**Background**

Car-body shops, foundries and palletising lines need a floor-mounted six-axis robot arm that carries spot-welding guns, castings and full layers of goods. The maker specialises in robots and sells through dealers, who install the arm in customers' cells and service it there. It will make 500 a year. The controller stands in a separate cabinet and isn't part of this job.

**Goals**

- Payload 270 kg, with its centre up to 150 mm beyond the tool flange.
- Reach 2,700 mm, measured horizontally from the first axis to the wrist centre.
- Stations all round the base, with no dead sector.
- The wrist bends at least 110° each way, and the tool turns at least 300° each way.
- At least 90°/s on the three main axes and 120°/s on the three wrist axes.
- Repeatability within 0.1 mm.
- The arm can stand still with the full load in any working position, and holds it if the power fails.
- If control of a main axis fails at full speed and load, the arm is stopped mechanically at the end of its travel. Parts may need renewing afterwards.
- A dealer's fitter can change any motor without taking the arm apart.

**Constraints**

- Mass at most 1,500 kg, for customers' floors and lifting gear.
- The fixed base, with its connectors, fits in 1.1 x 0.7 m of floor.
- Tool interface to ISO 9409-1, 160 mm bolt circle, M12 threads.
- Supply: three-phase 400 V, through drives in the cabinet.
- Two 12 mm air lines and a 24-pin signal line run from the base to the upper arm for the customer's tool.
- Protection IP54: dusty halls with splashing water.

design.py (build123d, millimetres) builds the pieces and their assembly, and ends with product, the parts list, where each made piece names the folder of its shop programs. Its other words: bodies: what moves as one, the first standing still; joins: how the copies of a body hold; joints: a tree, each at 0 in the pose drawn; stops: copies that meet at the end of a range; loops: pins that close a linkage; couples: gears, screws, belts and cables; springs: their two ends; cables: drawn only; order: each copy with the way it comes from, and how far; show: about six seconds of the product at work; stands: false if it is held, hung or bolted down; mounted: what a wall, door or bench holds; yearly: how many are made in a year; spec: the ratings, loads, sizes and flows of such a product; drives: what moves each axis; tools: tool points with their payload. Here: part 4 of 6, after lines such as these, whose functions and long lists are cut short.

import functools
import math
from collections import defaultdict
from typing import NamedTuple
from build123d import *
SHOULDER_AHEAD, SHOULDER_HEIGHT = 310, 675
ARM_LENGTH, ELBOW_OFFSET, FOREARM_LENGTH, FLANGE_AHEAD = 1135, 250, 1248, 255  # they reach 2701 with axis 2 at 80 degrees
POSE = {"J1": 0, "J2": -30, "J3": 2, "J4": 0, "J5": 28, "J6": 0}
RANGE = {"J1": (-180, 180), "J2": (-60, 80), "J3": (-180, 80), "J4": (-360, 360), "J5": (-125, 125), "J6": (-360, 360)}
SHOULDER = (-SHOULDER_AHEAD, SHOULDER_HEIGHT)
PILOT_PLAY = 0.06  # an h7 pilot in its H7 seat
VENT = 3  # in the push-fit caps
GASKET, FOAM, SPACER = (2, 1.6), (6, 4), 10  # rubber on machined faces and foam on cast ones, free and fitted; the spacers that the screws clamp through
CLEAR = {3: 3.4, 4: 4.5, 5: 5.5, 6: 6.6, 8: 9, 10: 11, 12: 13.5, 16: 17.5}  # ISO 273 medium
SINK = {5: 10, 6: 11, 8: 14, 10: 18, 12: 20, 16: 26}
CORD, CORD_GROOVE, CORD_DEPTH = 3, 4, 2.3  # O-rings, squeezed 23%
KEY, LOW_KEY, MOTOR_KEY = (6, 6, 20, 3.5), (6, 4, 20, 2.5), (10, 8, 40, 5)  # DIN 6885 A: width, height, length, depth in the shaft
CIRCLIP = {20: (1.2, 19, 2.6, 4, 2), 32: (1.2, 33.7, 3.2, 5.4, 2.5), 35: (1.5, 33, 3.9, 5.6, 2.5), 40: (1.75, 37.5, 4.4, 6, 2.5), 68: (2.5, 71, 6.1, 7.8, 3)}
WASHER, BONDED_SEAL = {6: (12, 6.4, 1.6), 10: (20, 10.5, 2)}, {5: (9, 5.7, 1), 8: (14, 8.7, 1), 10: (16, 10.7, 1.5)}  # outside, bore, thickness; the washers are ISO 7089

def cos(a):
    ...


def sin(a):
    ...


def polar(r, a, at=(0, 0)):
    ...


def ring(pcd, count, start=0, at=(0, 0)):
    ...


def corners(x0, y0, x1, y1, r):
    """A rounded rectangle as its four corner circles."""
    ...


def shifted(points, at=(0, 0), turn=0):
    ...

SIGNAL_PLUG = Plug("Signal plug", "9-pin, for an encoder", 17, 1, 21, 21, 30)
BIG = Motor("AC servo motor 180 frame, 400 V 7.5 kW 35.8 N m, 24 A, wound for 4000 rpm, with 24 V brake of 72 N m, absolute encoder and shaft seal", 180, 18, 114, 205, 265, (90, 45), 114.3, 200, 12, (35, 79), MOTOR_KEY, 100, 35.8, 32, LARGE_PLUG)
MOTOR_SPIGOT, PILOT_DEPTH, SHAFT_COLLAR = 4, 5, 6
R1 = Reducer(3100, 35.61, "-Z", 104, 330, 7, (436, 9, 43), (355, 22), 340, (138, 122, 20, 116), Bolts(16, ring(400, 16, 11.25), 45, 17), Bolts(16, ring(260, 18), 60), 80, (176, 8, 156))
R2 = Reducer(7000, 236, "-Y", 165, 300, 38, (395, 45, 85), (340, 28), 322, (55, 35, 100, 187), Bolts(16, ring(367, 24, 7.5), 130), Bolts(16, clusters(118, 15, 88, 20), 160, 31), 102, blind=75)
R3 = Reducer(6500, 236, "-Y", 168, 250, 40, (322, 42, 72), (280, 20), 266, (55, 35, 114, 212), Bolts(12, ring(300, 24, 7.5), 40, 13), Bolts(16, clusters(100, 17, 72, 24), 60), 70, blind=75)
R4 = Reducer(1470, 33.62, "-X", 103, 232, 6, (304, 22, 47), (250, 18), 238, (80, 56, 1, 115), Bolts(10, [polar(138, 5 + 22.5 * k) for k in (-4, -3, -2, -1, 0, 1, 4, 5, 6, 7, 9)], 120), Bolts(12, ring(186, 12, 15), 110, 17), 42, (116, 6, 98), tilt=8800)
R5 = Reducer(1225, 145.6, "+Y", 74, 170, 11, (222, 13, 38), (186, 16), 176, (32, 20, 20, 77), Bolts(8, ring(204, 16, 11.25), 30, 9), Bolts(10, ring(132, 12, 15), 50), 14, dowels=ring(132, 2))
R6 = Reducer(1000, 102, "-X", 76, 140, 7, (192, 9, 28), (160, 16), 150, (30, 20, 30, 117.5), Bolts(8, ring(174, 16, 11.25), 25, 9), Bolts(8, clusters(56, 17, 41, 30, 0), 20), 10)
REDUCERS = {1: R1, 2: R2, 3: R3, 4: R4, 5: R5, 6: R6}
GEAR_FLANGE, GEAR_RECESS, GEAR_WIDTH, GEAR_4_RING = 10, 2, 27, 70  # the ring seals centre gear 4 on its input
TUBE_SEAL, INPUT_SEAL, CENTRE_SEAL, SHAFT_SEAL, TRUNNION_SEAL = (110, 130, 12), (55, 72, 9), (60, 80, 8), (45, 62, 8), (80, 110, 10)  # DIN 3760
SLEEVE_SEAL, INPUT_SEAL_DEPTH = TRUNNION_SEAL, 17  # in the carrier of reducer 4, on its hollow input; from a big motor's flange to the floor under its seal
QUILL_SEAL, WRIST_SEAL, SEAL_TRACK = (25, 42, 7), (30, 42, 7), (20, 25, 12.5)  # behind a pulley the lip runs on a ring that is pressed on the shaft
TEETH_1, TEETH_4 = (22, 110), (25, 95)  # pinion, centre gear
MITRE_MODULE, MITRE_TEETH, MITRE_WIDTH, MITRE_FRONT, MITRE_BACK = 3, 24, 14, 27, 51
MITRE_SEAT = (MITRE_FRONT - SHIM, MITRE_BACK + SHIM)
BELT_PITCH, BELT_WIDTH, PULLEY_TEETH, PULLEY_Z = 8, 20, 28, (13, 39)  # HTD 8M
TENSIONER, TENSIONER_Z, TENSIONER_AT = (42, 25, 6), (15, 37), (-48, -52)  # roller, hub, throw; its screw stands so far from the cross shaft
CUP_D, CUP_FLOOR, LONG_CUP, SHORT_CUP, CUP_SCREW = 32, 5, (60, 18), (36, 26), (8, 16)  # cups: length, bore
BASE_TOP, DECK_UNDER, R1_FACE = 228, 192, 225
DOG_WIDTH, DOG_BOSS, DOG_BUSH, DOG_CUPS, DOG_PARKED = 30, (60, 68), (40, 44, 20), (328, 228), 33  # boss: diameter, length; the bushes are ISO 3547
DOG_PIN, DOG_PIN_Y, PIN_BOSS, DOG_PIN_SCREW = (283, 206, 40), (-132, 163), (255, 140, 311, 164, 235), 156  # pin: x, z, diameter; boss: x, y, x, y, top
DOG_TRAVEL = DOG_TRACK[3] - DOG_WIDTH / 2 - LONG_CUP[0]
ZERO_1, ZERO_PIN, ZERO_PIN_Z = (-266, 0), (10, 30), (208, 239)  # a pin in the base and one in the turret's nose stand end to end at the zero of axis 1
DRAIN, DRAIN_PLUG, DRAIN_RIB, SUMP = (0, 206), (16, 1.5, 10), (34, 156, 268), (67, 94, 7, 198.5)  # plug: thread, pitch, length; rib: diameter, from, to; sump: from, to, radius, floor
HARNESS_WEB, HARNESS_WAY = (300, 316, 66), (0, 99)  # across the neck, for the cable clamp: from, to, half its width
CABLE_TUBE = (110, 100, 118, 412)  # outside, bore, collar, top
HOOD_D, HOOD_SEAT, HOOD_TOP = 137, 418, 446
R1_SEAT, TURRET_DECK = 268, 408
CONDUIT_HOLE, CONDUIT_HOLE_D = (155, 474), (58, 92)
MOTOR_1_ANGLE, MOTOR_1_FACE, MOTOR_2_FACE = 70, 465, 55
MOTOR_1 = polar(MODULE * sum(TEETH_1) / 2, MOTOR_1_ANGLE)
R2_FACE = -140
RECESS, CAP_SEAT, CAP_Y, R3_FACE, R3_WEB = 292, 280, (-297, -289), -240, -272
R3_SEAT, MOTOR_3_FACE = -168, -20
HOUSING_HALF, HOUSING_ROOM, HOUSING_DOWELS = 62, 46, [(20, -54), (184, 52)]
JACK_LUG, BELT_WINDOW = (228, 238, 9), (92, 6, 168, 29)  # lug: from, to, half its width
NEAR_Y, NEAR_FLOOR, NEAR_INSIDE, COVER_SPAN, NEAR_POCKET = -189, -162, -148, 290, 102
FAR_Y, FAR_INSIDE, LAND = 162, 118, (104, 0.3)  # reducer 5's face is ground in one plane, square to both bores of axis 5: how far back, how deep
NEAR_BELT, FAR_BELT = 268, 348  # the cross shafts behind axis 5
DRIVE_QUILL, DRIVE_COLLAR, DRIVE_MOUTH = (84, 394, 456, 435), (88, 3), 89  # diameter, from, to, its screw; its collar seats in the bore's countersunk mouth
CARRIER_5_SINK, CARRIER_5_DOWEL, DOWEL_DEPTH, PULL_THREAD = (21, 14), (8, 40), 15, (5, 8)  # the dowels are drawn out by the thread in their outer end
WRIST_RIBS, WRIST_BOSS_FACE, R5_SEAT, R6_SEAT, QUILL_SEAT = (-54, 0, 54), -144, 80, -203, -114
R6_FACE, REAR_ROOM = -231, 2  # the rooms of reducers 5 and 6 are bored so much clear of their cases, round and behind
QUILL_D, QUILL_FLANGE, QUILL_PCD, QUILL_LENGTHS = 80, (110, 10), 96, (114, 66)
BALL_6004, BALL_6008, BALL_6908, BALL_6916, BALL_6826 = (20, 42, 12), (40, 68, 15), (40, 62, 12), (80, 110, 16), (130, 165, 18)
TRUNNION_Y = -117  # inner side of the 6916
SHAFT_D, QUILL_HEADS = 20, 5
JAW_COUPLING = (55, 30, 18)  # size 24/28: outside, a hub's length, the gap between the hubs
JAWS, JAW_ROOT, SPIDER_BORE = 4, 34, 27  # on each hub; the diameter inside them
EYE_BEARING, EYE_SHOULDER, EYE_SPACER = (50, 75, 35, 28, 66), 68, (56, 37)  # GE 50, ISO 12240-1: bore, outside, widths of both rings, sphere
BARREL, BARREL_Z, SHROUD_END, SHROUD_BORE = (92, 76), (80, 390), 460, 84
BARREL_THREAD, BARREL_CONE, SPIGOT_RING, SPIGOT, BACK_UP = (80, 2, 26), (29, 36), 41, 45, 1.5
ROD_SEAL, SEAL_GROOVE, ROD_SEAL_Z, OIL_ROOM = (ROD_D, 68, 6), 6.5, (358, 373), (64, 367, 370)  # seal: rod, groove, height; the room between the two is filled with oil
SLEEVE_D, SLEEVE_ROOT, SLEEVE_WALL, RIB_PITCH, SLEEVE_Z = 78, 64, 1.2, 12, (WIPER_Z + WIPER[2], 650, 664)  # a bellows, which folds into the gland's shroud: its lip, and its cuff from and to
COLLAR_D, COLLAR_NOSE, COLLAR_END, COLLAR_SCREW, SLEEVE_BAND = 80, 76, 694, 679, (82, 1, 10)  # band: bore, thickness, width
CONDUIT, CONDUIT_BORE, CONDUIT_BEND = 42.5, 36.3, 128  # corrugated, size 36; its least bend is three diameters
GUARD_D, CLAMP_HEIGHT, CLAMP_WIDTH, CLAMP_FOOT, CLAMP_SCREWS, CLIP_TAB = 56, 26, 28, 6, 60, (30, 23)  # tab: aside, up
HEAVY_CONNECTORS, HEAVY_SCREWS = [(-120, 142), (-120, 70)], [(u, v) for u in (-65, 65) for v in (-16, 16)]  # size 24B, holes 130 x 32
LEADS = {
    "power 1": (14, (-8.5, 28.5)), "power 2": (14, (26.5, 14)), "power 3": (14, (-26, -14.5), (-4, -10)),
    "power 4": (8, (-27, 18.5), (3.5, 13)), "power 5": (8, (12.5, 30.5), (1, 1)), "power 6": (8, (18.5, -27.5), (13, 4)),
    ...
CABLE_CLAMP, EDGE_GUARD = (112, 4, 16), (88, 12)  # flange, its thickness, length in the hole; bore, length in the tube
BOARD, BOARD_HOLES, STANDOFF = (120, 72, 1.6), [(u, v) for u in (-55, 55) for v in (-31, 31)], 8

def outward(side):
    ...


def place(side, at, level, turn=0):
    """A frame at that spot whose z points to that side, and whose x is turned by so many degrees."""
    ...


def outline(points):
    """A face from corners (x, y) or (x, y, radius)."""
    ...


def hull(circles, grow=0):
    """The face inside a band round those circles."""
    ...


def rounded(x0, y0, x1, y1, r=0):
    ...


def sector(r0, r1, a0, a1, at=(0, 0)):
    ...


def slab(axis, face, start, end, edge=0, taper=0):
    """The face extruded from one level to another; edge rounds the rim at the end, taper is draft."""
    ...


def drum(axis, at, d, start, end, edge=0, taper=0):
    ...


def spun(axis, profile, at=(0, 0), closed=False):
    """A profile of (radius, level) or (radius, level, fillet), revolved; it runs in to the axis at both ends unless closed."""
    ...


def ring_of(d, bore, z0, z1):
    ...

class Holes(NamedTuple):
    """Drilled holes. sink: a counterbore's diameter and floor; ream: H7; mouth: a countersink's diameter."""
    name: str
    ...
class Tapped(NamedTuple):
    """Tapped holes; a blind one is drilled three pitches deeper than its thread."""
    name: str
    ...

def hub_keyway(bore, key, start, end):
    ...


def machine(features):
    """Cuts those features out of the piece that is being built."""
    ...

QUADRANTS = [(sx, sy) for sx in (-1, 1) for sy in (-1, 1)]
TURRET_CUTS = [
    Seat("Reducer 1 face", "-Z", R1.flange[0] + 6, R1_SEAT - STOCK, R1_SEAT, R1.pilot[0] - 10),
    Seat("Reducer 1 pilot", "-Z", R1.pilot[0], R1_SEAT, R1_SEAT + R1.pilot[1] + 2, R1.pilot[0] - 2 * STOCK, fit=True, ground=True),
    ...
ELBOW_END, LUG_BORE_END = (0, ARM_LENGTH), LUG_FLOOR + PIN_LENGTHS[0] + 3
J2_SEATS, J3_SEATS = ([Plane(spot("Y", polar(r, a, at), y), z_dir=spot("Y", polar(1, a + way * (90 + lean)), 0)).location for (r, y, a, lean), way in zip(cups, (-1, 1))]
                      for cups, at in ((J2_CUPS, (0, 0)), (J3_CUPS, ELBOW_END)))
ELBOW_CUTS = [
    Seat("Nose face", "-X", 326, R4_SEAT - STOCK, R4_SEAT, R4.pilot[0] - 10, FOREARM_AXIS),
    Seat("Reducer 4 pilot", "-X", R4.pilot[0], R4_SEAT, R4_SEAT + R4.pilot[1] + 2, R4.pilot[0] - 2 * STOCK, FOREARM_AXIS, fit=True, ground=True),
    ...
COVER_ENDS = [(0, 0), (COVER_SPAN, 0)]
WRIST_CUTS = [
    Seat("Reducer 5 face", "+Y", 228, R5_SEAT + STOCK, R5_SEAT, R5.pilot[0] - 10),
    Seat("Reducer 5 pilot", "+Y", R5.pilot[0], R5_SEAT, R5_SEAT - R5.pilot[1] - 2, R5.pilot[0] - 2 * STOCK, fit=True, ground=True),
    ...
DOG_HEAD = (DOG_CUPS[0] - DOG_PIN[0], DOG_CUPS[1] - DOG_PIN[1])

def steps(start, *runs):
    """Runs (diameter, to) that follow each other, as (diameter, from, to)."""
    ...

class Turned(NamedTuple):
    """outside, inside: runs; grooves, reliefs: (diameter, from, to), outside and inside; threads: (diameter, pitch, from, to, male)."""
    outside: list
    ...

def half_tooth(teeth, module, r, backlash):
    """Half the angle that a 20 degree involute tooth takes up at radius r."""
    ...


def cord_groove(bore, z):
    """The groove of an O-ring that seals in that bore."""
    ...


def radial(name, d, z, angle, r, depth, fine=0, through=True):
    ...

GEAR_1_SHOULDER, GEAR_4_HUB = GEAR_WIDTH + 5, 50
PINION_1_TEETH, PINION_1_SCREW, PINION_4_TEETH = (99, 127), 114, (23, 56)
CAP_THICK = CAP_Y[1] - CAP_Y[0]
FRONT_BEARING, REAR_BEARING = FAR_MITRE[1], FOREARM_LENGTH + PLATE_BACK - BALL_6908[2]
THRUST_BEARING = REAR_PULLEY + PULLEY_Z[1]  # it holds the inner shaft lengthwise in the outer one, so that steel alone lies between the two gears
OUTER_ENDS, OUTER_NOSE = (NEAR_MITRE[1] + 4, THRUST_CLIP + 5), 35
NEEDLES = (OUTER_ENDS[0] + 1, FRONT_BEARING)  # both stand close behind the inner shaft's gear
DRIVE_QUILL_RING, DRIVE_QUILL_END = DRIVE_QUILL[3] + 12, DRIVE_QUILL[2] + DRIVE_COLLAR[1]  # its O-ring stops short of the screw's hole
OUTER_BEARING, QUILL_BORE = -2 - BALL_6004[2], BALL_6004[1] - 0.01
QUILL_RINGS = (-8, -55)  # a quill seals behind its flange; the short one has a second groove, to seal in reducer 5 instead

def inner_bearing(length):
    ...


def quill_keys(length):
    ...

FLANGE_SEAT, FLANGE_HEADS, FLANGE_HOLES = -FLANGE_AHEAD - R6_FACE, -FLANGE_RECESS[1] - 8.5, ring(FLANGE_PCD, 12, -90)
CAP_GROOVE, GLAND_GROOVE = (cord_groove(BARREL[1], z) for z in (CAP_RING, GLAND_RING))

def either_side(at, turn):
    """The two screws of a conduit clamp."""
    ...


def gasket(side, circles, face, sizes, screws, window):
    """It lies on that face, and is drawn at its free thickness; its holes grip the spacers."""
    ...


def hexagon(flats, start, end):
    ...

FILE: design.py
def make_seal_track():
    return Turned(steps(0, SEAL_TRACK[1:]), steps(0, (SEAL_TRACK[0] - 0.01, SEAL_TRACK[2]))).blank()


def make_port_fitting(d, height, socket=0):
    """A gauge, valve or burst plug with an M10x1 stem; its collar lies on z = 0."""
    with BuildPart() as fitting:
        add(Turned(steps(-10, (10, 0), (d, height))).blank())
        add(hexagon(socket, height - 5, height) if socket else drum("Z", (0, 0), d - 3, height - 1, height), mode=Mode.SUBTRACT)
    return fitting.part


def make_parallel_key(key):
    width, height, length, _ = key
    return slab("Z", hull([(s * (length - width) / 2, 0, width / 2) for s in (-1, 1)]), 0, height)


def make_circlip(d):
    """It lies on its groove's floor, and thins toward its lugs on -y."""
    thick, groove, width, lug, hole = CIRCLIP[d]
    r, way = groove / 2, math.copysign(1, d - groove)
    eye = r + way * (lug - hole)
    half_gap, lug_angle = (math.degrees(arc / eye) for arc in (hole, 2 * hole))
    with BuildPart() as clip:
        with BuildSketch():
            Circle(max(r, r + way * lug))
            Circle(min(r, r + way * lug), mode=Mode.SUBTRACT)
            with Locations((0, 0.2 * way * width)):
                Circle(r + 0.8 * way * width, mode=Mode.INTERSECT if way > 0 else Mode.SUBTRACT)
            add(sector(*sorted((r, r + way * lug)), -90 - half_gap - lug_angle, -90 + half_gap + lug_angle))
            add(sector(1, d, -90 - half_gap, -90 + half_gap), mode=Mode.SUBTRACT)
            with Locations([polar(eye, -90 + s * (half_gap + lug_angle / 2)) for s in (-1, 1)]):
                Circle(hole / 2, mode=Mode.SUBTRACT)
        extrude(amount=thick, dir=(0, 0, 1))
    return clip.part


def make_o_ring(bore):
    with BuildPart() as seal:
        Torus((bore + CORD) / 2, CORD / 2)
    return seal.part


def make_cover_ring():
    with BuildPart() as seal:
        with BuildSketch(Plane.YZ.offset(COVER_SPAN / 2)):
            with Locations((NEAR_POCKET - 0.1 - CORD_DEPTH + CORD / 2, 0)):
                Circle(CORD / 2)
        sweep(path=hull([(*p, NEAR_POCKET - 0.1 - CORD_DEPTH + CORD / 2) for p in COVER_ENDS]).outer_wire())
    return seal.part


def make_shaft_seal(size):
    """The air side lies on z = 0."""
    r, room, w = size[0] / 2, (size[1] - size[0]) / 2, size[2]
    case = [(0.93, 0), (1, 0.1), (1, 0.9), (0.93, 1), (0.76, 1), (0.72, 0.28)]
    lip = [(0.3, 0.28), (0.36, 0.85), (0.23, 0.95), (0, 0.72), (0.2, 0.28), (0.22, 0)]
    return spun("Z", [(r + a * room, b * w) for a, b in case] + [(r + a * w, b * w) for a, b in lip], closed=True)


def make_rod_seal():
    rod, groove, height = ROD_SEAL
    cup = [(0.5, 0.55), (0.3, 1), (0.1, 1), (-0.14, 0.82), (0.07, 0), (0.93, 0), (1, 0.82), (0.9, 1), (0.7, 1)]  # its inner lip is drawn free
    return spun("Z", [(rod / 2 + a * (groove - rod) / 2, b * height) for a, b in cup], closed=True)


def make_back_up_ring():
    return slab("Z", sector(GLAND_GROOVE[0] / 2 + 0.01, BARREL[1] / 2 - 0.01, 0.4, 359.6), 0, BACK_UP)


def make_ribbed_sleeve():
    """A bellows. Its cuff is drawn free, tight on the collar and under the band; it breathes through a hole behind its lip"""
    lip, cuff, end = SLEEVE_Z
    crest, root, band = SLEEVE_D / 2, SLEEVE_ROOT / 2 + SLEEVE_WALL, SLEEVE_BAND[0] / 2 + 0.3
    folds = [(root if k % 2 == 0 else crest, z) for k, z in enumerate(range(lip + RIB_PITCH * 3 // 2, cuff, RIB_PITCH // 2))]
    outside = [(crest + 1, lip), (crest + 1, lip + 2), (crest, lip + 2), (crest, lip + RIB_PITCH), *folds, (band, cuff - 1), (band, end)]
    inside = [(crest - 3, lip), (crest - 3, lip + 2), *[(r - SLEEVE_WALL, z) for r, z in outside[2:-2]], (COLLAR_NOSE / 2 - 0.2, cuff - 0.5), (COLLAR_NOSE / 2 - 0.2, end)]
    with BuildPart() as sleeve:
        add(spun("Z", outside + inside[::-1], closed=True))
        machine([Holes("Vent", "+X", [(0, lip + RIB_PITCH / 2 + 1)], 2 * VENT, SLEEVE_D, root)])
    return sleeve.part


def make_sleeve_clamp():
    """A stepless band, with its ear pinched shut on +y."""
    bore, thick, width = SLEEVE_BAND
    with BuildPart() as clamp:
        add(drum("Z", (0, 0), bore + 2 * thick, 0, width))
        add(slab("Z", rounded(-5, 0, 5, bore / 2 + 5, 2), 0, width))
        add(drum("Z", (0, 0), bore, 0, width), mode=Mode.SUBTRACT)
    return clamp.part


def make_spherical_ring(outer):
    """One ring of a spherical plain bearing, about its centre."""
    bore, d, inner_width, outer_width, sphere = EYE_BEARING
    with BuildPart() as race:
        if outer:
            Cylinder(d / 2 + 0.01, outer_width)
            Sphere(sphere / 2 + 0.02, mode=Mode.SUBTRACT)
        else:
            add(ring_of(d, bore, -inner_width / 2, inner_width / 2))
            Sphere(sphere / 2, mode=Mode.INTERSECT)
    return race.part


def make_bearing_ring(size, outer):
    """One ring of a ball bearing; the row of balls is drawn with the inner one, whose bore lies a hundredth under size."""
    bore, d, width = size
    room = (d - bore) / 2
    with BuildPart() as race:
        add(ring_of(d, d - 0.56 * room, 0, width) if outer else ring_of(bore + 0.56 * room, bore - 0.01, 0, width))
        with Locations((0, 0, width / 2)):
            Torus((bore + d) / 4, 0.3 * room + 0.02 * outer, mode=Mode.SUBTRACT if outer else Mode.ADD)
    return race.part


def make_needle_bearing(size):
    """A drawn cup is oversize until it is pressed in."""
    return Turned(steps(0, (size[1] + 0.07, size[2])), steps(0, (size[0] + 0.04, size[2]))).blank()


def make_wrapped_bush(size):
    """It is oversize until it is pressed in."""
    return Turned(steps(0, (size[1] + 0.09, size[2])), steps(0, (size[0] + 0.04, size[2]))).blank()


def make_mitre_gear(bore, hub, key):
    """The cones meet at the origin; one tooth stands on +x."""
    r, m = MITRE_MODULE * MITRE_TEETH / 2, MITRE_MODULE
    cone = r / sin(45)
    toe = 1 - MITRE_WIDTH / cone
    tip, heel = (r + m * cos(45), r - m * sin(45)), (r - 2 * m * cos(45), r + 2 * m * sin(45))
    virtual = MITRE_TEETH / cos(45)
    flank = [polar(cone + h * m, 180 / virtual - half_tooth(virtual, m, cone + h * m, 0.25)) for h in (-1.25, -0.5, 0.3, 1.3)]
    section = lambda k: Face(Wire.make_polygon([Vector(r + (x - cone) * cos(45), y, r - (x - cone) * sin(45)) * k for x, y in flank + [(x, -y) for x, y in flank[::-1]]]))
    with BuildPart() as gap:
        loft([section(0.55), section(1.1)], ruled=True)
    with BuildPart() as gear:
        add(spun("Z", [(bore / 2, MITRE_FRONT), (toe * sum(tip) - MITRE_FRONT, MITRE_FRONT), (toe * tip[0], toe * tip[1]), tip, heel, (hub / 2, heel[1]), (hub / 2, MITRE_BACK), (bore / 2, MITRE_BACK)], closed=True))
        add([Rot(0, 0, 360 * (k + 0.5) / MITRE_TEETH) * gap.part for k in range(MITRE_TEETH)], mode=Mode.SUBTRACT)
        machine([hub_keyway(bore, key, MITRE_FRONT - 2, MITRE_BACK)])
    return gear.part


def hub_screw():
    return radial("Set screw", 6, -JAW_COUPLING[1] / 2, 90, JAW_COUPLING[0] / 2, 19)


def make_coupling_hub(bore):
    """Its jaws stand on z = 0, one of them on +x."""
    d, length, gap = JAW_COUPLING
    with BuildPart() as hub:
        add(ring_of(d, bore, -length, 0))
        add([slab("Z", sector(JAW_ROOT / 2, d / 2 - 0.5, a - 13.5, a + 13.5), 0, gap - 2) for a in range(0, 360, 360 // JAWS)])
        machine([hub_keyway(bore, KEY, -length, 0), hub_screw()])
    return hub.part


def make_coupling_spider():
    d, _, gap = JAW_COUPLING
    legs = [180 * (k + 0.5) / JAWS for k in range(2 * JAWS)]
    with BuildPart() as spider:
        add(ring_of(JAW_ROOT - 0.4, SPIDER_BORE, 2, gap - 2))
        add([slab("Z", sector(JAW_ROOT / 2 - 1, d / 2 - 0.5, a - 9.2, a + 9.2), 2, gap - 2) for a in legs])  # its legs are drawn free
        add([drum("Z", polar((JAW_ROOT + d) / 4, a), 4, 0.1, gap - 0.1) for a in legs])  # pips that keep the hubs apart
    return spider.part


PULLEY_R, BELT_LAND, BELT_BACK, BELT_TOOTH = BELT_PITCH * PULLEY_TEETH / (2 * math.pi), 0.7, 1.5, [(-2.6, 0), (-1.2, 3), (1.2, 3), (2.6, 0)]
BELT_PHASE = 180 / MITRE_TEETH


def make_pulley(bore, hub, hub_from, key, on_motor=False):
    """One groove lies on +x. The motor's pulley has a set screw, and no front flange."""
    tip, (start, end) = PULLEY_R - BELT_LAND, PULLEY_Z
    teeth = [polar(tip - 1.1 * depth, math.degrees((k * BELT_PITCH + 1.15 * u) / PULLEY_R)) for k in range(PULLEY_TEETH) for u, depth in BELT_TOOTH]
    with BuildPart() as pulley:
        add(drum("Z", (0, 0), hub, hub_from, start))
        add(slab("Z", outline(teeth), start + 2, end - 2 * (not on_motor)))
        for z in (start, end - 2)[:2 - on_motor]:
            add(drum("Z", (0, 0), 76, z, z + 2))
        add(drum("Z", (0, 0), bore, hub_from, end), mode=Mode.SUBTRACT)
        machine([hub_keyway(bore, key, hub_from, end)] + [radial("Set screw", 6, (hub_from + start) / 2, 90, hub / 2, 10)] * on_motor)
    return pulley.part


def belt_teeth(span):
    return round(2 * span / BELT_PITCH) + PULLEY_TEETH


def make_belt(span, pressed=False):
    """Round a pulley at the origin and one at x = span; pressed: a tensioner bears on the back of its lower run."""
    wrap, back, roller = math.pi * PULLEY_R, PULLEY_R + BELT_BACK, span + TENSIONER_AT[0] - TENSIONER[2]
    dip = (back + TENSIONER_AT[1] + TENSIONER[0] / 2 / cos(7)) * pressed

    def point(s, r):
        s %= 2 * (span + wrap)
        far, s = divmod(s, span + wrap)
        x, y = (s, r) if s < span else polar(r, 90 - math.degrees((s - span) / PULLEY_R), (span, 0))
        return (span - x, dip * max(min((span - x) / roller, x / (span - roller)), 0) - y) if far else (x, y)

    inside = [point(k * BELT_PITCH + u - math.radians(BELT_PHASE) * PULLEY_R, PULLEY_R - BELT_LAND + 0.05 - depth) for k in range(belt_teeth(span)) for u, depth in BELT_TOOTH]
    with BuildLine() as outside:
        Polyline((0, -back), *[(roller, dip - back)] * pressed, (span, -back))
        ThreePointArc((span, -back), (span + back, 0), (span, back))
        Line((span, back), (0, back))
        ThreePointArc((0, back), (-back, 0), (0, -back))
    return slab("Z", Face(outside.wire(), [Wire.make_polygon(inside)]), (sum(PULLEY_Z) - BELT_WIDTH) / 2, (sum(PULLEY_Z) + BELT_WIDTH) / 2)


TENSIONER_SCREW, TENSIONER_RACE = TENSIONER_Z[1] - 6, sum(TENSIONER_Z) / 2


def make_tensioner_hub():
    """Its screw stands one throw off the roller's axis; a hexagon key on the other side turns it."""
    _, d, throw = TENSIONER
    with BuildPart() as hub:
        add(Turned(steps(0, (d, TENSIONER_RACE - 2), (d + 4, TENSIONER_RACE + 2), (d, TENSIONER_Z[1]))).blank())
        add(Pos(-throw, 0) * hexagon(5, TENSIONER_SCREW, TENSIONER_Z[1]), mode=Mode.SUBTRACT)
        machine([Holes("Screw", "+Z", [(throw, 0)], CLEAR[6], TENSIONER_Z[1], 0, (SINK[6], TENSIONER_SCREW))])
    return hub.part


def make_tensioner_roller():
    d, hub, _ = TENSIONER
    return Turned(steps(TENSIONER_Z[0], (d, TENSIONER_Z[1])), steps(TENSIONER_Z[0], (hub + 0.06, TENSIONER_Z[1])), reliefs=[(hub + 4.1, TENSIONER_RACE - 2.05, TENSIONER_RACE + 2.05)]).blank()


# ---------------------------------------------------------------- motors: z = 0 is the flange's face, the sockets look toward +x
def fluted(motor, less=0):
    half, flat = motor.side / 2 - less, motor.flat / 2 - less
    rib = flat + motor.side / 28  # a rib lies in each flute
    corner = [(half, flat, 4), (rib, flat, 1), (rib, rib, 2), (flat, rib, 1), (flat, half, 4)]
    return outline([p for turn in range(0, 360, 90) for p in shifted(corner, turn=turn)])


def motor_sockets(motor):
    """Where the power and the signal plug sit, and how they point."""
    return place("+X", (0, -(motor.stator + motor.length) / 2), motor.side / 2 + 4), place("+X", (0, -motor.length - motor.encoder[1] / 2), motor.encoder[0] / 2 + 4)


def socket_on(frame, plug):
    return frame * spun("Z", [(plug.nut / 2 + 1, -12), (plug.nut / 2 + 1, 0), (plug.thread / 2, 0), (plug.thread / 2, 12)])


def make_motor_stator(motor):
    half = motor.side / 2
    with BuildPart() as stator:
        add(slab("Z", rounded(-half, -half, half, half, 14), 0, -motor.flange, edge=2))
        add(slab("Z", fluted(motor), -motor.flange, -motor.stator))
        add(Turned(steps(-1, (motor.pilot - PILOT_PLAY, MOTOR_SPIGOT))).blank())
        add(drum("Z", (0, 0), motor.rotor + 1, -motor.flange - 10, 10 - motor.stator), mode=Mode.SUBTRACT)
        add(drum("Z", (0, 0), motor.shaft[0] + 6.06, PILOT_DEPTH, -motor.stator), mode=Mode.SUBTRACT)
        machine([Holes("Flange holes", "+Z", ring(motor.pcd, 4, 45), CLEAR[motor.screw], 0, -motor.flange)])
    return stator.part


def shaft_end_thread(motor):
    return Tapped("End screw", "+Z", [(0, 0)], motor.screw, motor.shaft[1], 2.5 * motor.screw)


def make_motor_rotor(motor):
    (d, length), (_, _, key_length, key_depth) = motor.shaft, motor.key
    with BuildPart() as rotor:
        add(Turned(steps(-motor.length - 10, (d + 6, 10.1 - motor.stator), (motor.rotor, -motor.flange - 10.1), (d + 6, SHAFT_COLLAR), (d - 0.01, length))).blank())
        add(place("+X", (0, length - 0.15 * key_length - key_length / 2), d / 2 - key_depth, 90) * make_parallel_key(motor.key))
        machine([shaft_end_thread(motor)])
    return rotor.part


def make_motor_brake(motor):
    with BuildPart() as brake:
        add(slab("Z", fluted(motor, 2), -motor.stator, -motor.length, edge=1.5))
        add(socket_on(motor_sockets(motor)[0], motor.plug))
        add(drum("Z", (0, 0), motor.shaft[0] + 6.5, -motor.stator, -motor.length), mode=Mode.SUBTRACT)
    return brake.part


def make_motor_encoder(motor):
    half, length = motor.encoder[0] / 2, motor.encoder[1]
    with BuildPart() as encoder:
        add(slab("Z", rounded(-half, -half, half, half, 0.5 * half), -motor.length, -motor.length - length, edge=4))
        add(socket_on(motor_sockets(motor)[1], SIGNAL_PLUG))
        add(drum("Z", (0, 0), motor.shaft[0] + 7, -motor.length, -motor.length - 11), mode=Mode.SUBTRACT)
    return encoder.part


def make_motor_plug(plug):
    nut, r, length = plug.nut / 2, plug.body / 2, plug.length
    with BuildPart() as body:
        add(spun("Z", [(nut, 0), (nut, 14), (r - 1.5, 16), (r - 1.5, 0.6 * length), (r, 0.6 * length + 1), (r, length, 2)]))
        add(drum("Z", (0, 0), plug.thread, 0, 13), mode=Mode.SUBTRACT)
    return body.part


# ---------------------------------------------------------------- reducers
def own(reducer, bolts):
    """A bolt pattern as the reducer sees it."""
    return [(u, v if reducer.side == "-Y" else -v) for u, v in bolts.points]


def case_holes(reducer):
    bolts, (_, front, back) = reducer.case_bolts, reducer.flange
    if bolts.sunk:
        return Holes("Case bolts", "+Z", own(reducer, bolts), CLEAR[bolts.d], -front, -back, (SINK[bolts.d], -front - bolts.sunk))
    if reducer.side == "-X":
        return Tapped("Case bolts", "-Z", own(reducer, bolts), bolts.d, -back, 1.9 * bolts.d)
    return Tapped("Case bolts", "+Z", own(reducer, bolts), bolts.d, -front, back - front, True)


def carrier_holes(reducer):
    bolts = reducer.carrier_bolts
    if bolts.sunk:
        return Holes("Carrier bolts", "-Z", own(reducer, bolts), CLEAR[bolts.d], -reducer.length, 0, (SINK[bolts.d], bolts.sunk - reducer.length))
    return Tapped("Carrier bolts", "+Z", own(reducer, bolts), bolts.d, 0, 2.2 * bolts.d)


def gear_holes(reducer):
    _, thread, pcd = reducer.gear_flange
    return Tapped("Gear screws", "-Z", ring(pcd, 6), thread, -reducer.sleeve[3], GEAR_FLANGE, True)


def spool(reducer, play=0):
    """The carrier's outline: its two main bearings lie at the ends of the waist."""
    d, length = reducer.carrier - PILOT_PLAY + play, reducer.length
    return steps(-length, (d - 8, -0.8 * length + play / 2), (d - 20, -0.4 * length - play / 2), (d, 0))


def pilot_ring(reducer):
    return -reducer.flange[2] - 8


def face_rings(reducer):
    """O-rings on the output face: outside the bolts, and on a hollow reducer inside them too."""
    return [reducer.carrier - 10] + [reducer.sleeve[0] + 70] * bool(reducer.gear_flange)


def make_reducer_case(reducer):
    (d, front, back), (pilot, length), groove = reducer.flange, reducer.pilot, pilot_ring(reducer)
    outside = steps(-reducer.length, (reducer.rear, -back - length), (pilot - PILOT_PLAY, -back), (d, -front), (reducer.carrier + 16, -reducer.nose))
    inside = [(d, start, min(end, -reducer.nose)) for d, start, end in spool(reducer, 0.2)]
    with BuildPart() as case:
        add(Turned(outside, inside, [cord_groove(pilot, groove)]).blank())
        if reducer is R5:  # its lid carries the input's rear bearing
            add(ring_of(reducer.rear - 6, reducer.sleeve[0] + 0.1, -reducer.sleeve[3], -reducer.length - 0.2))
            add(ring_of(reducer.rear - 6, reducer.rear - 11, -reducer.length - 1, 1 - reducer.length))
        machine([case_holes(reducer)])
    return case.part


def make_reducer_carrier(reducer):
    d, _, front, _ = reducer.sleeve
    mouth, depth = (SLEEVE_SEAL[1], SLEEVE_SEAL[2] + front) if reducer is R4 else (QUILL_D, 24) if reducer is R5 else (0, front - 2)
    bore = [(d + 0.1, 0)] if reducer is R1 else [(d + 0.1, -depth), (mouth, 0)]
    with BuildPart() as carrier:
        add(Turned(spool(reducer), steps(-reducer.length, *bore), reliefs=[(d + 8.2, -front - 24.1, -front - 15.9)], edge=1).blank())
        add([ring_of(across + CORD_GROOVE, across - CORD_GROOVE, -CORD_DEPTH, 0) for across in face_rings(reducer)], mode=Mode.SUBTRACT)
        machine([carrier_holes(reducer), Holes("Dowels", "+Z", reducer.dowels, CARRIER_5_DOWEL[0], 0, -DOWEL_DEPTH - 2, ream=True)])
    return carrier.part


def make_reducer_input(reducer):
    d, bore, front, back = reducer.sleeve
    flange = [(reducer.gear_flange[0] - 0.03, GEAR_FLANGE - back)] if reducer.gear_flange else []
    inside = steps(-back, (bore, reducer.blind - back), (0, -front)) if reducer.blind else steps(-back, (bore, -front))
    with BuildPart() as sleeve:
        add(Turned(steps(-back, *flange, (d, -front - 24), (d + 8, -front - 16), (d, -front)), inside).blank())
        machine([gear_holes(reducer) if flange else hub_keyway(bore, MOTOR_KEY if bore > SHAFT_D else KEY, *inside[0][1:])])
        if reducer is R4:
            add(ring_of(GEAR_4_RING + CORD_GROOVE, GEAR_4_RING - CORD_GROOVE, -back, CORD_DEPTH - back), mode=Mode.SUBTRACT)
    return sleeve.part


# ---------------------------------------------------------------- clamps and connectors
def make_conduit_clamp():
    """It stands on z = 0; the conduit runs along y."""
    half = CLAMP_WIDTH / 2
    with BuildPart() as clamp:
        add(slab("Z", rounded(-38, -half, 38, half, 5), 0, CLAMP_FOOT))
        add(slab("Y", hull([(-20, 5, 4), (20, 5, 4), (0, CLAMP_HEIGHT, CONDUIT / 2 + 3)]), -half, half))
        add(drum("Y", (0, CLAMP_HEIGHT), CONDUIT + 7.4, -half / 2, half / 2))
        add(drum("Y", (0, CLAMP_HEIGHT), CONDUIT + 0.4, -half, half), mode=Mode.SUBTRACT)
        machine([Holes("Screws", "+Z", either_side((0, 0), 0), CLEAR[6], CLAMP_FOOT, 0)])
    return clamp.part


def make_conduit_clip():
    """Its tab lies on z = 0; the conduit runs along y."""
    aside, up = CLIP_TAB
    with BuildPart() as clip:
        add(slab("Z", rounded(-aside, -10, 10, 10, 2), 0, 3))
        add(drum("Y", (-aside, up), CONDUIT + 3.4, -10.5, 10.5))
        add(drum("Y", (-aside, up), CONDUIT + 0.4, -11, 11), mode=Mode.SUBTRACT)
        machine([Holes("Screw", "+Z", [(0, 0)], CLEAR[6], 3, 0)])
    return clip.part


def make_ball_guard():
    with BuildPart() as guard:
        Sphere(GUARD_D / 2)
        Cylinder(GUARD_D / 2 + 0.5, 8)
        add([drum("Y", (s * 24.5, 0), 4, way * 6, way * 20) for s, way in QUADRANTS], mode=Mode.SUBTRACT)  # the pockets of the screws that close it
        Cylinder(CONDUIT / 2 - 0.1, 70, mode=Mode.SUBTRACT)
        for z in range(-15, 16, 5):  # ribs that lie in the corrugation
            add(ring_of(CONDUIT + 1, CONDUIT_BORE + 2, z - 1, z + 1))
    return guard.part


def make_conduit_sleeve():
    return Turned(steps(-30, (CONDUIT_HOLE_D[0], 0), (CONDUIT_HOLE_D[0] + 12, 4)), steps(-30, (CONDUIT_HOLE_D[0] - 6, 4)), edge=1).blank()


def make_cable_clamp():
    """Pressed into its hole up to the flange at z = 0, it closes on the leads."""
    flange, thick, length = CABLE_CLAMP
    with BuildPart() as clamp:
        add(Turned(steps(-length, (CABLE_TUBE[1] + 1, 0), (flange, thick)), edge=1).blank())
        add([drum("Z", lane, d, -length, thick) for d, lane, *_ in LEADS.values()], mode=Mode.SUBTRACT)
    return clamp.part


def make_edge_guard():
    """It lines the foot of the cable tube, which stands on z = 0."""
    (bore, length), r = EDGE_GUARD, CABLE_TUBE[1] / 2 + 0.3
    return spun("Z", [(bore / 2, -6, 5), (CABLE_TUBE[0] / 2, -6, 2), (CABLE_TUBE[0] / 2, 0), (r, 0), (r, length, 1), (bore / 2, length, 4)], closed=True)


def make_window_plug():
    with BuildPart() as plug:
        add(slab("Y", hull(corners(*BELT_WINDOW, 8), 0.5), HOUSING_HALF - 10, HOUSING_HALF))
        add(slab("Y", hull(corners(*BELT_WINDOW, 8), 3), HOUSING_HALF, HOUSING_HALF + 3, edge=1))
    return plug.part


def make_heavy_connector():
    with BuildPart() as housing:
        add(slab("Z", rounded(-70, -21.5, 70, 21.5, 3), 0, 5))
        add(slab("Z", rounded(-60, -21.5, 60, 21.5, 6), 5, 70, edge=5))
        add(slab("Z", rounded(-52, -17, 52, 17, 3), 0, -20))
        for x in (-36, 36):  # locking levers
            add(slab("Y", hull([(x, 20, 8), (x, 46, 6)]), -24, 24))
        machine([Holes("Screws", "+Z", HEAVY_SCREWS, CLEAR[4], 5, 0)])
    return housing.part


def make_bulkhead(thread, bore):
    """A connector or an air fitting that a nut holds in a plate; its collar lies on z = 0."""
    with BuildPart() as body:
        add(Turned(steps(-22, (thread, 6), (thread - 2, 22)), steps(-22, (bore, 22))).blank())
        add(hexagon(thread + 5, 0, 6) - drum("Z", (0, 0), thread - 1, 0, 6))
    return body.part


def make_panel_nut(thread):
    return hexagon(thread + 5, 0, 5) - drum("Z", (0, 0), thread, 0, 5)


def make_ring_terminal():
    with BuildPart() as terminal:
        add(slab("Z", hull([(0, 0, 6), (12, 0, 3)]), 0, 1))
        add(drum("X", (0, 3), 6, 11, 24))
        add(drum("Z", (0, 0), 6.4, 0, 1), mode=Mode.SUBTRACT)
    return terminal.part


def make_standoff():
    return Turned(steps(0, (4.2, STANDOFF)), steps(0, (0, 2), (3, STANDOFF)), edge=0.1).blank()


# ================================================================ what goes where, and in which order
GROUND = Location()
ARM = Pos(-SHOULDER_AHEAD, 0, SHOULDER_HEIGHT) * Rot(0, -POSE["J2"], 0)
ELBOW = ARM * Pos(0, 0, ARM_LENGTH) * Rot(0, -POSE["J3"], 0)
FORE = ELBOW * Pos(-FOREARM_LENGTH, 0, ELBOW_OFFSET)
WRIST = FORE * Rot(0, -POSE["J5"], 0)
PLACES, BODIES, JOINS, GROUPS, JOINTS, COUPLES = defaultdict(list), defaultdict(list), [], [], [], []
SCREWS = set()  # class 12.9; these, the set screws and the balancer's threads all go in with threadlocker


def up(frame, z=0):
    return frame * Pos(0, 0, z)


def flipped(frame, z=0):
    return up(frame, z) * Rot(180, 0, 0)


def where(frame, *point):
    return [round(v, 3) for v in (frame * Pos(*point or (0, 0, 0))).position]


def heading(frame, *way):
    return [round(v, 6) for v in ((frame * Pos(*way or (0, 0, 1))).position - frame.position).normalized()]


def copy(name, body, frame):
    PLACES[name].append(frame)
    BODIES[body].append(f"{name}-{len(PLACES[name])}")
    return BODIES[body][-1]


def hinge(name, on, moves, frame, **more):
    JOINTS.append({"name": name, "type": "hinge", "on": on, "moves": moves, "at": where(frame), "axis": heading(frame), **more})


def axis(name, on, moves, frame):
    hinge(name, on, moves, frame, range=[limit - POSE[name] for limit in RANGE[name]])


def couple(follows, drive, ratio, between, **more):
    COUPLES.append({"follows": follows, "drive": drive, **({"ratio": round(ratio, 4)} if ratio else {}), "between": between, **more})

class Bench(list):
    """The steps of one group. A piece comes along its own z, travel mm far; from below if travel is negative."""

    def step(self, copies, frame, travel):
        self.append({"put": copies, **({"from": heading(frame, 0, 0, travel), "travel": abs(travel)} if travel else {})})
        return copies

    def fit(self, name, body, frames, travel=0, into=None, join="press", along=None):
        frames = frames if isinstance(frames, list) else [frames]
        copies = self.step([copy(name, body, frame) for frame in frames], along or frames[0], travel)
        JOINS.extend([one, into, join] for one in copies if into)
        return copies[0]

    def mount(self, name, bench, frame, travel):
        GROUPS.append({"group": name, "steps": list(bench)})
        self.step([f"@{name}"], frame, travel)

    def screws(self, body, frame, side, points, level, d, length):
        SCREWS.add((d, length))
        return self.fit(f"Cap screw M{d}x{length}", body, [frame * place(side, p, level) for p in points], length + 2)

    def on_washers(self, kind, body, frame, side, points, level, d, length):
        """Screws with a washer or a bonded seal under each head."""
        self.fit(f"{kind} M{d}", body, [frame * place(side, p, level) for p in points], 16)
        self.screws(body, frame, side, points, level + outward(side) * {"Washer": WASHER, "Bonded seal": BONDED_SEAL}[kind][d][2], d, length)

    def cup(self, name, body, seat):
        cup = self.fit(name, body, seat, 10)
        self.screws(body, seat, "+Z", [(0, 0)], CUP_FLOOR, *CUP_SCREW)
        return cup

    def mitre(self, name, body, apex, shaft, d=SHAFT_D, nose=5):
        """A mitre gear on its key, between two shims, with its circlip; nose: how far the shaft goes on before it."""
        key, travel = KEY if d == SHAFT_D else LOW_KEY, MITRE_SEAT[0] - MITRE_SEAT[1] - nose
        self.fit(f"Shim {d}", body, up(apex, MITRE_BACK), travel)
        self.key(f"Key {key[0]}x{key[1]}", key, body, apex, d, sum(MITRE_SEAT) / 2, shaft)
        gear = self.fit(name, body, apex, travel)
        self.fit(f"Shim {d}", body, up(apex, MITRE_SEAT[0]), travel)
        self.fit(f"Circlip {d}", body, flipped(apex, MITRE_SEAT[0]), -travel, shaft, "snap")
        return gear

    def bolts(self, body, frame, side, bolts, level, at=(0, 0)):
        self.screws(body, frame, side, shifted(bolts.points, at), level, bolts.d, bolts.length)

    def plugs(self, body, frame, features, name):
        for plugs in (one for one in features if one.name == name):
            self.fit("Grease plug", body, [frame * place(plugs.side, p, plugs.top) for p in plugs.points], 12)

    def cord(self, bore, body, frame, travel):
        """An O-ring that is stretched into its groove, to seal in that bore."""
        return self.fit(f"O-ring {bore - 5}", body, frame, travel)

    def gasket(self, name, body, frame, gasket, sizes):
        """The gasket, with a spacer in each of its holes."""
        seats = [frame * place(gasket.side, p, (gasket.level + gasket.face - outward(gasket.side) * sizes[1]) / 2) for p in gasket.holes[0][0]]
        self.fit(name, body, frame, 50 if sizes is GASKET else 14, along=seats[0])
        self.fit(f"Spacer M6x{sizes[1]}", body, seats, 8)

    def seal(self, size, body, frame, into, travel):
        self.fit(f"Shaft seal {size[0]}", body, frame, travel, into)

    def bearing(self, name, frame, travel, inner, outer):
        """inner, outer: the body of each ring, and the copy that it is pressed on or into, if that is there yet."""
        rings = self.step([copy(f"Bearing {name} {part} ring", body, frame) for part, (body, _) in (("inner", inner), ("outer", outer))], frame, travel)
        JOINS.extend([one, seat, "press"] for one, (_, seat) in zip(rings, (inner, outer)) if seat)
        return rings

    def key(self, name, key, body, shaft, d, z, into):
        self.fit(name, body, shaft * place("+X", (0, z), d / 2 - key[3], 90), 8, into)

    def circlip(self, d, body, frame, face, way, into):
        self.fit(f"Circlip {d}", body, up(frame, face) if way > 0 else flipped(frame, face), 12, into, "snap")

    def motor(self, n, motor, body, rotor, frame, shaft=None):
        """The motor alone, first on a bench."""
        parts = {"stator": (body, frame), "rotor": (rotor, shaft or frame), "brake": (body, frame), "encoder": (body, frame)}
        MOTORS[n] = (motor, body, frame, self.step([copy(f"Motor {motor.side} {part}", *at) for part, at in parts.items()], frame, 0))

    def mount_motor(self, n, bench, travel, length, sealed=False):
        motor, body, frame, _ = MOTORS[n]
        if sealed:
            self.fit(f"O-ring {round(motor.pilot) - 2 * CORD}", body, up(frame, MOTOR_SPIGOT + CORD_DEPTH / 2), -10)
        self.mount(f"motor {n}", bench, frame, -travel)
        self.screw_motor(n, length)
        self.plug_in(n)

    def screw_motor(self, n, length):
        motor, body, frame, _ = MOTORS[n]
        self.screws(body, frame, "-Z", ring(motor.pcd, 4, 45), -motor.flange, motor.screw, length)

    def plug_in(self, n):
        motor, body, frame, _ = MOTORS[n]
        for plug, socket in zip((motor.plug, SIGNAL_PLUG), motor_sockets(motor)):
            self.fit(plug.name, body, frame * socket, 16)

    def reducer(self, n, case, carrier, sleeve):
        """The reducer with its O-rings, first on a bench; each argument is a body and a frame."""
        reducer = REDUCERS[n]
        parts = self.step([copy(f"Reducer {n} {part}", *at) for part, at in (("case", case), ("carrier", carrier), ("input", sleeve))], case[1], 0)
        self.cord(reducer.pilot[0], case[0], up(case[1], pilot_ring(reducer)), -reducer.length)
        for across in face_rings(reducer):
            self.fit(f"O-ring {across - CORD}", carrier[0], up(carrier[1], CORD / 2 - CORD_DEPTH), 10)
        return parts

    def clamp(self, body, frame):
        self.fit("Conduit clamp", body, frame, 20)
        self.screws(body, frame, "+Z", either_side((0, 0), 0), CLAMP_FOOT, 6, 12)
        return up(frame, CLAMP_HEIGHT)

    def bracket(self, name, body, frame, folded):
        holes = folded.features[0]
        self.fit(name, body, frame, 30, along=frame * place(holes.side, (0, 0), 0))
        self.screws(body, frame, holes.side, holes.points, holes.top, 6, 16)

    def bulkhead(self, name, thread, body, frames, thick):
        self.fit(name, body, frames, 30)
        self.fit(f"Panel nut M{thread}", body, [flipped(frame, -thick) for frame in frames], 22)


def named(features, name):
    return next(feature for feature in features if feature.name == name)


def centre_gear(bench, n, frame, travel=20):
    """On the back of a hollow reducer's input."""
    reducer, body = REDUCERS[n], f"centre gear {n}"
    gear = flipped(frame, GEAR_RECESS - reducer.sleeve[3])
    one = bench.fit(f"Centre gear {n}", body, gear, travel)
    bench.screws(body, gear, "+Z", ring(reducer.gear_flange[2], 6), GEAR_WIDTH - 9, reducer.gear_flange[1], 25)
    return one, gear


def quill_group(bench, name, frame, link, length, turn, mitre=True, screw=16, pulley=True):
    """A quill with its shaft, two bearings, seal and keys, built aside and screwed in."""
    group, shaft, long = Bench(), frame * Rot(0, 0, turn), length == QUILL_LENGTHS[0]
    body = group.fit("Long quill" if long else "Short quill", link, frame)
    group.cord(QUILL_D, link, up(frame, QUILL_RINGS[not mitre]), -length)
    spindle = group.fit("Cross shaft" if long else "Input shaft", name, shaft, -length - 60)
    group.bearing("6004", up(frame, OUTER_BEARING), 60, (name, spindle), (link, body))
    group.bearing("6004", up(frame, inner_bearing(length)), -45, (name, spindle), (link, body))
    if pulley:
        group.fit("Seal track", name, up(shaft, OUTER_BEARING + BALL_6004[2]), 50, spindle)
    group.seal(QUILL_SEAL if pulley else WRIST_SEAL, link, flipped(frame, QUILL_FLANGE[1] - 1), body, -45)
    gear = None
    if not mitre:
        group.fit(f"Circlip {SHAFT_D}", name, flipped(shaft, inner_bearing(length)), 35, spindle, "snap")
        group.key("Key 6x6", KEY, name, shaft, SHAFT_D, quill_keys(length)[0], spindle)
    else:
        gear = group.mitre("Mitre gear", name, up(shaft, inner_bearing(length) - MITRE_SEAT[1]), spindle)
    group.key("Key 6x6", KEY, name, shaft, SHAFT_D, quill_keys(length)[1], spindle)
    bench.mount(name, group, frame, length + 40)
    bench.screws(link, frame, "+Z", ring(QUILL_PCD, 4, 45), QUILL_HEADS, 6, screw)
    return body, spindle, gear, shaft


def side_belt(bench, name, frame, span, *shafts):
    """Both pulleys and their belt go on together, then the tensioner; each shaft is its body, its copy and its frame."""
    group = Bench()
    pulleys = group.step([copy("Pulley", body, shaft) for body, _, shaft in shafts], frame, 0)
    belt = copy(name, "forearm", frame)
    group.append({"put": [belt], "in_place": "wound"})  # an endless belt that is laid round its pulleys
    bench.mount(name.lower(), group, frame, 50)
    for body, spindle, shaft in shafts:
        bench.circlip(SHAFT_D, body, shaft, PULLEY_Z[1], 1, spindle)
    idler, seat = f"{name.lower()} tensioner", frame * Pos(span + TENSIONER_AT[0] - TENSIONER[2], TENSIONER_AT[1])
    bench.step([copy("Tensioner hub", "forearm", seat), copy("Tensioner roller", idler, seat)], seat, 45)
    bench.screws("forearm", seat, "+Z", [(TENSIONER[2], 0)], TENSIONER_SCREW, 6, 40)
    hinge(idler, "forearm", idler, up(seat, TENSIONER_RACE))
    return pulleys, belt


def coupling_hub(bench, bore, frame, room):
    bench.fit(f"Coupling hub {bore}", "inner shaft", frame, 30)
    bench.fit("Set screw M6x10", "inner shaft", frame * place("+Y", (0, -JAW_COUPLING[1] / 2), bore / 2 + 10), room)


MOTORS, main = {}, Bench()

# ---------------------------------------------------------------- base and axis 1
base = main.fit("Base", "base", GROUND)
tube = main.fit("Cable tube", "base", GROUND, 60, base)
main.fit("Edge guard", "base", up(GROUND, DECK_UNDER), -20, tube)
base_clamp = place("-X", HARNESS_WAY, HARNESS_WEB[0], 180)
main.fit("Cable clamp", "base", base_clamp, 20, base)
main.fit("Zero pin", "base", place("+Z", ZERO_1, ZERO_PIN_Z[0]), 20, base)
bench, dog_frame = Bench(), place("-Y", DOG_PIN[:2], DOG_PARKED)
dog, dog_cups = bench.fit("Stop dog", "stop dog", dog_frame), []
for side in ("+Z", "-Z"):
    bench.fit("Dog bush", "stop dog", dog_frame * place(side, (0, 0), outward(side) * (DOG_BOSS[1] / 2 - DOG_BUSH[2])), 25, dog)
    dog_cups.append(bench.cup("Long crush cup", "stop dog", dog_frame * place(side, DOG_HEAD, outward(side) * DOG_WIDTH / 2)))
main.mount("stop dog", bench, GROUND, 80)
main.fit("Dog pin", "base", place("+Y", DOG_PIN[:2], 0), DOG_PIN_Y[1] - DOG_PIN_Y[0] + 5)
main.fit("Set screw M6x10", "base", place("+Z", (DOG_PIN[0], DOG_PIN_SCREW), PIN_BOSS[4]), 12)
main.fit("Drain plug", "base", place("+Y", DRAIN, DRAIN_RIB[2]), 14)

drive, out = Bench(), place("-Z", (0, 0), R1_FACE)
_, carrier, sleeve = drive.reducer(1, ("turret", out), ("base", out), ("centre gear 1", out * Rot(0, 0, -MOTOR_1_ANGLE)))
gear, gear_frame = centre_gear(drive, 1, out * Rot(0, 0, -MOTOR_1_ANGLE))
drive.bearing("6826", up(gear_frame, GEAR_1_SHOULDER), 25, ("centre gear 1", gear), ("turret", None))
bench = Bench()
turret = bench.fit("Turret", "turret", GROUND)
# seal and hood are pressed into the bare turret, which an anvil backs under its bearing boss
bench.seal(TUBE_SEAL, "turret", place("-Z", (0, 0), TURRET_DECK), turret, -35)
hood = bench.fit("Cable hood", "turret", GROUND, 20, turret)
bench.mount("reducer 1", drive, out, 160)
bench.bolts("turret", GROUND, "-Z", R1.case_bolts, R1_FACE + R1.flange[1] + R1.case_bolts.sunk)
bench.fit("Zero pin", "turret", place("+Z", ZERO_1, ZERO_PIN_Z[1]), -22, turret)
main.mount("turret", bench, GROUND, 200)
main.bolts("base", GROUND, "-Z", R1.carrier_bolts, DECK_UNDER)
hood_clamp = place("+Z", (0, 0), HOOD_TOP, 90)
main.fit("Cable clamp", "turret", hood_clamp, 20, hood)
main.plugs("turret", GROUND, TURRET_CUTS, "Grease plugs 1")
bench, frame = Bench(), place("-Z", MOTOR_1, MOTOR_1_FACE, MOTOR_1_ANGLE + 90)
bench.motor(1, BIG, "turret", "rotor 1", frame)
pinion = bench.fit("Pinion 1", "rotor 1", frame, 60)
bench.screws("rotor 1", frame, "+Z", [(0, 0)], PINION_1_SCREW, 12, 60)
main.mount_motor(1, bench, 140, 35, sealed=True)
axis("J1", "base", "turret", up(GROUND, R1_FACE))
hinge("centre gear 1", "turret", "centre gear 1", flipped(out, -R1.length))
hinge("rotor 1", "turret", "rotor 1", flipped(frame))
couple("centre gear 1", "J1", R1.ratio, [sleeve, carrier], unit=True)
couple("rotor 1", "centre gear 1", -TEETH_1[1] / TEETH_1[0], [pinion, gear])
DOG_RANGE = [s * DOG_TRAVEL - DOG_PARKED for s in (-1, 1)]  # the turret's nose pushes the dog aside, until a cup stands against an ear at 181 degrees
JOINTS.append({"name": "stop dog", "type": "slide", "on": "base", "moves": "stop dog", "at": where(dog_frame), "axis": [0, 1, 0], "range": DOG_RANGE, "holds_by": "load"})

# ---------------------------------------------------------------- axis 2
drive, out, frame = Bench(), place("-Y", SHOULDER, R2_FACE), place("-Y", SHOULDER, MOTOR_2_FACE, -90)
_, carrier, sleeve = drive.reducer(2, ("turret", out), ("lower arm", ARM * place("-Y", (0, 0), R2_FACE)), ("rotor 2", out * Rot(0, 0, -90)))
bench = Bench()
arm = bench.fit("Lower arm", "lower arm", ARM)
for name, seats in (("Long crush cup", J2_SEATS), ("Thick crush cup", J3_SEATS[:1]), ("Short crush cup", J3_SEATS[1:])):
    for seat in seats:
        bench.cup(name, "lower arm", ARM * seat)
bench.mount("reducer 2", drive, out, -120)
bench.bolts("lower arm", ARM, "+Y", R2.carrier_bolts, R2_FACE + R2.length - R2.carrier_bolts.sunk)
main.mount("lower arm", bench, out, 200)
main.bolts("turret", GROUND, "+Y", R2.case_bolts, named(TURRET_CUTS, "Case bolts 2").sink[1], SHOULDER)
main.seal(INPUT_SEAL, "turret", up(frame, INPUT_SEAL_DEPTH - INPUT_SEAL[2]), turret, -25)
main.plugs("turret", GROUND, TURRET_CUTS, "Grease plugs 2")
bench = Bench()
bench.motor(2, BIG, "turret", "rotor 2", frame)
main.mount_motor(2, bench, 90, 30, sealed=True)
axis("J2", "turret", "lower arm", out)
hinge("rotor 2", "turret", "rotor 2", frame)
couple("rotor 2", "J2", R2.ratio, [sleeve, carrier], unit=True)

# ---------------------------------------------------------------- axis 3
drive, out, frame = Bench(), ELBOW * place("-Y", (0, 0), R3_FACE), ELBOW * place("-Y", (0, 0), MOTOR_3_FACE, 180)
_, carrier, sleeve = drive.reducer(3, ("elbow", out), ("lower arm", ARM * place("-Y", ELBOW_END, R3_FACE)), ("rotor 3", out * Rot(0, 0, 180)))
bench = Bench()
elbow = bench.fit("Elbow housing", "elbow", ELBOW)
bench.mount("reducer 3", drive, out, 200)
bench.bolts("elbow", ELBOW, "-Y", R3.case_bolts, R3_FACE + R3.flange[1] + R3.case_bolts.sunk)
bench.seal(INPUT_SEAL, "elbow", up(frame, INPUT_SEAL_DEPTH - INPUT_SEAL[2]), elbow, -25)
bench.plugs("elbow", ELBOW, ELBOW_CUTS, "Grease plugs 3")
main.mount("elbow", bench, out, -90)
main.bolts("lower arm", ARM, "-Y", R3.carrier_bolts, R3_WEB, ELBOW_END)
bench, seat = Bench(), ARM * place("-Y", ELBOW_END, CAP_Y[1])
bench.fit("Elbow cap", "lower arm", seat)
JOINS.append([bench.cord(CAP_SEAT, "lower arm", up(seat, CAP_THICK / 2), -10), arm, "press"])
main.mount("elbow cap", bench, seat, 110)
bench = Bench()
bench.motor(3, BIG, "elbow", "rotor 3", frame)
main.mount_motor(3, bench, 90, 35, sealed=True)
axis("J3", "lower arm", "elbow", out)
hinge("rotor 3", "elbow", "rotor 3", frame)
couple("rotor 3", "J3", -R3.ratio, [sleeve, carrier], unit=True)

# ---------------------------------------------------------------- wrist, with reducers 5 and 6
wrist_bench, near = Bench(), WRIST * place("+Y", (0, 0), 0)
wrist = wrist_bench.fit("Wrist body", "wrist", WRIST)
wrist_bench.bearing("6916", up(near, TRUNNION_Y - BALL_6916[2]), -35, ("forearm", None), ("wrist", wrist))
wrist_bench.seal(TRUNNION_SEAL, "wrist", up(near, WRIST_BOSS_FACE), wrist, -15)
_, _, input_mitre, input_6 = quill_group(wrist_bench, "input shaft 6", WRIST * place("-X", (0, 0), QUILL_SEAT), "wrist", QUILL_LENGTHS[1], POSE["J5"], pulley=False)
drive, out_6 = Bench(), WRIST * place("-X", (0, 0), R6_FACE)
_, carrier, sleeve = drive.reducer(6, ("wrist", out_6), ("flange", out_6), ("input shaft 6", out_6 * Rot(0, 0, POSE["J5"])))
couple("input shaft 6", "J6", R6.ratio, [sleeve, carrier], unit=True)
wrist_bench.mount("reducer 6", drive, out_6, 110)
wrist_bench.bolts("wrist", WRIST, "-X", R6.case_bolts, R6_FACE + R6.flange[1] + R6.case_bolts.sunk)
TOOL = up(out_6, -FLANGE_SEAT)
flange = wrist_bench.fit("Tool flange", "flange", TOOL, 10)
wrist_bench.bolts("flange", TOOL, "+Z", R6.carrier_bolts, FLANGE_HEADS)
far, near = FORE * place("+Y", (0, 0), FAR_Y), FORE * place("-Y", (0, 0), NEAR_FLOOR)
drive, out_5 = Bench(), up(far, FAR_INSIDE - FAR_Y)
case, _, sleeve = drive.reducer(5, ("wrist", WRIST * place("+Y", (0, 0), FAR_INSIDE)), ("forearm", out_5), ("input shaft 5", out_5 * Rot(0, 0, BELT_PHASE)))
couple("input shaft 5", "J5", R5.ratio, [sleeve, case], unit=True)
wrist_bench.mount("reducer 5", drive, out_5, 60)
wrist_bench.bolts("wrist", WRIST, "+Y", R5.case_bolts, FAR_INSIDE - R5.flange[1] - R5.case_bolts.sunk)
wrist_bench.plugs("wrist", WRIST, WRIST_CUTS, "Grease plugs")

# ---------------------------------------------------------------- the nested shafts
shafts, along = Bench(), FORE * place("+X", (0, 0), 0)
shaft_frame = along * Rot(0, 0, 60)
drive_quill = shafts.fit("Drive quill", "forearm", along)
shafts.bearing("6008", up(along, FRONT_BEARING), -30, ("outer shaft", "Outer shaft-1"), ("forearm", drive_quill))
shafts.circlip(BALL_6008[1], "forearm", along, FRONT_BEARING, -1, drive_quill)
shafts.seal(SHAFT_SEAL, "forearm", flipped(along, DRIVE_QUILL_END - 1), drive_quill, -15)
shafts.cord(DRIVE_QUILL[0], "forearm", up(along, DRIVE_QUILL_RING), -60)
outer = shafts.fit("Outer shaft", "outer shaft", shaft_frame, 140)
shafts.fit("Needle bearing 20", "outer shaft", up(along, NEEDLES[1]), -100, outer)
shafts.fit("Needle spacer", "outer shaft", along, -80)
shafts.fit("Needle bearing 20", "outer shaft", up(along, NEEDLES[0]), -25, outer)
outer_mitre = shafts.mitre("Hollow mitre gear", "outer shaft", up(shaft_frame, FAR_BELT), outer, OUTER_NOSE, 55)
bench = Bench()
inner = bench.fit("Inner shaft", "inner shaft", shaft_frame)
bench.fit(f"Circlip {SHAFT_D}", "inner shaft", flipped(shaft_frame, THRUST_BEARING), -45, inner, "snap")
bench.bearing("6804", up(along, THRUST_BEARING), 45, ("inner shaft", inner), ("outer shaft", None))
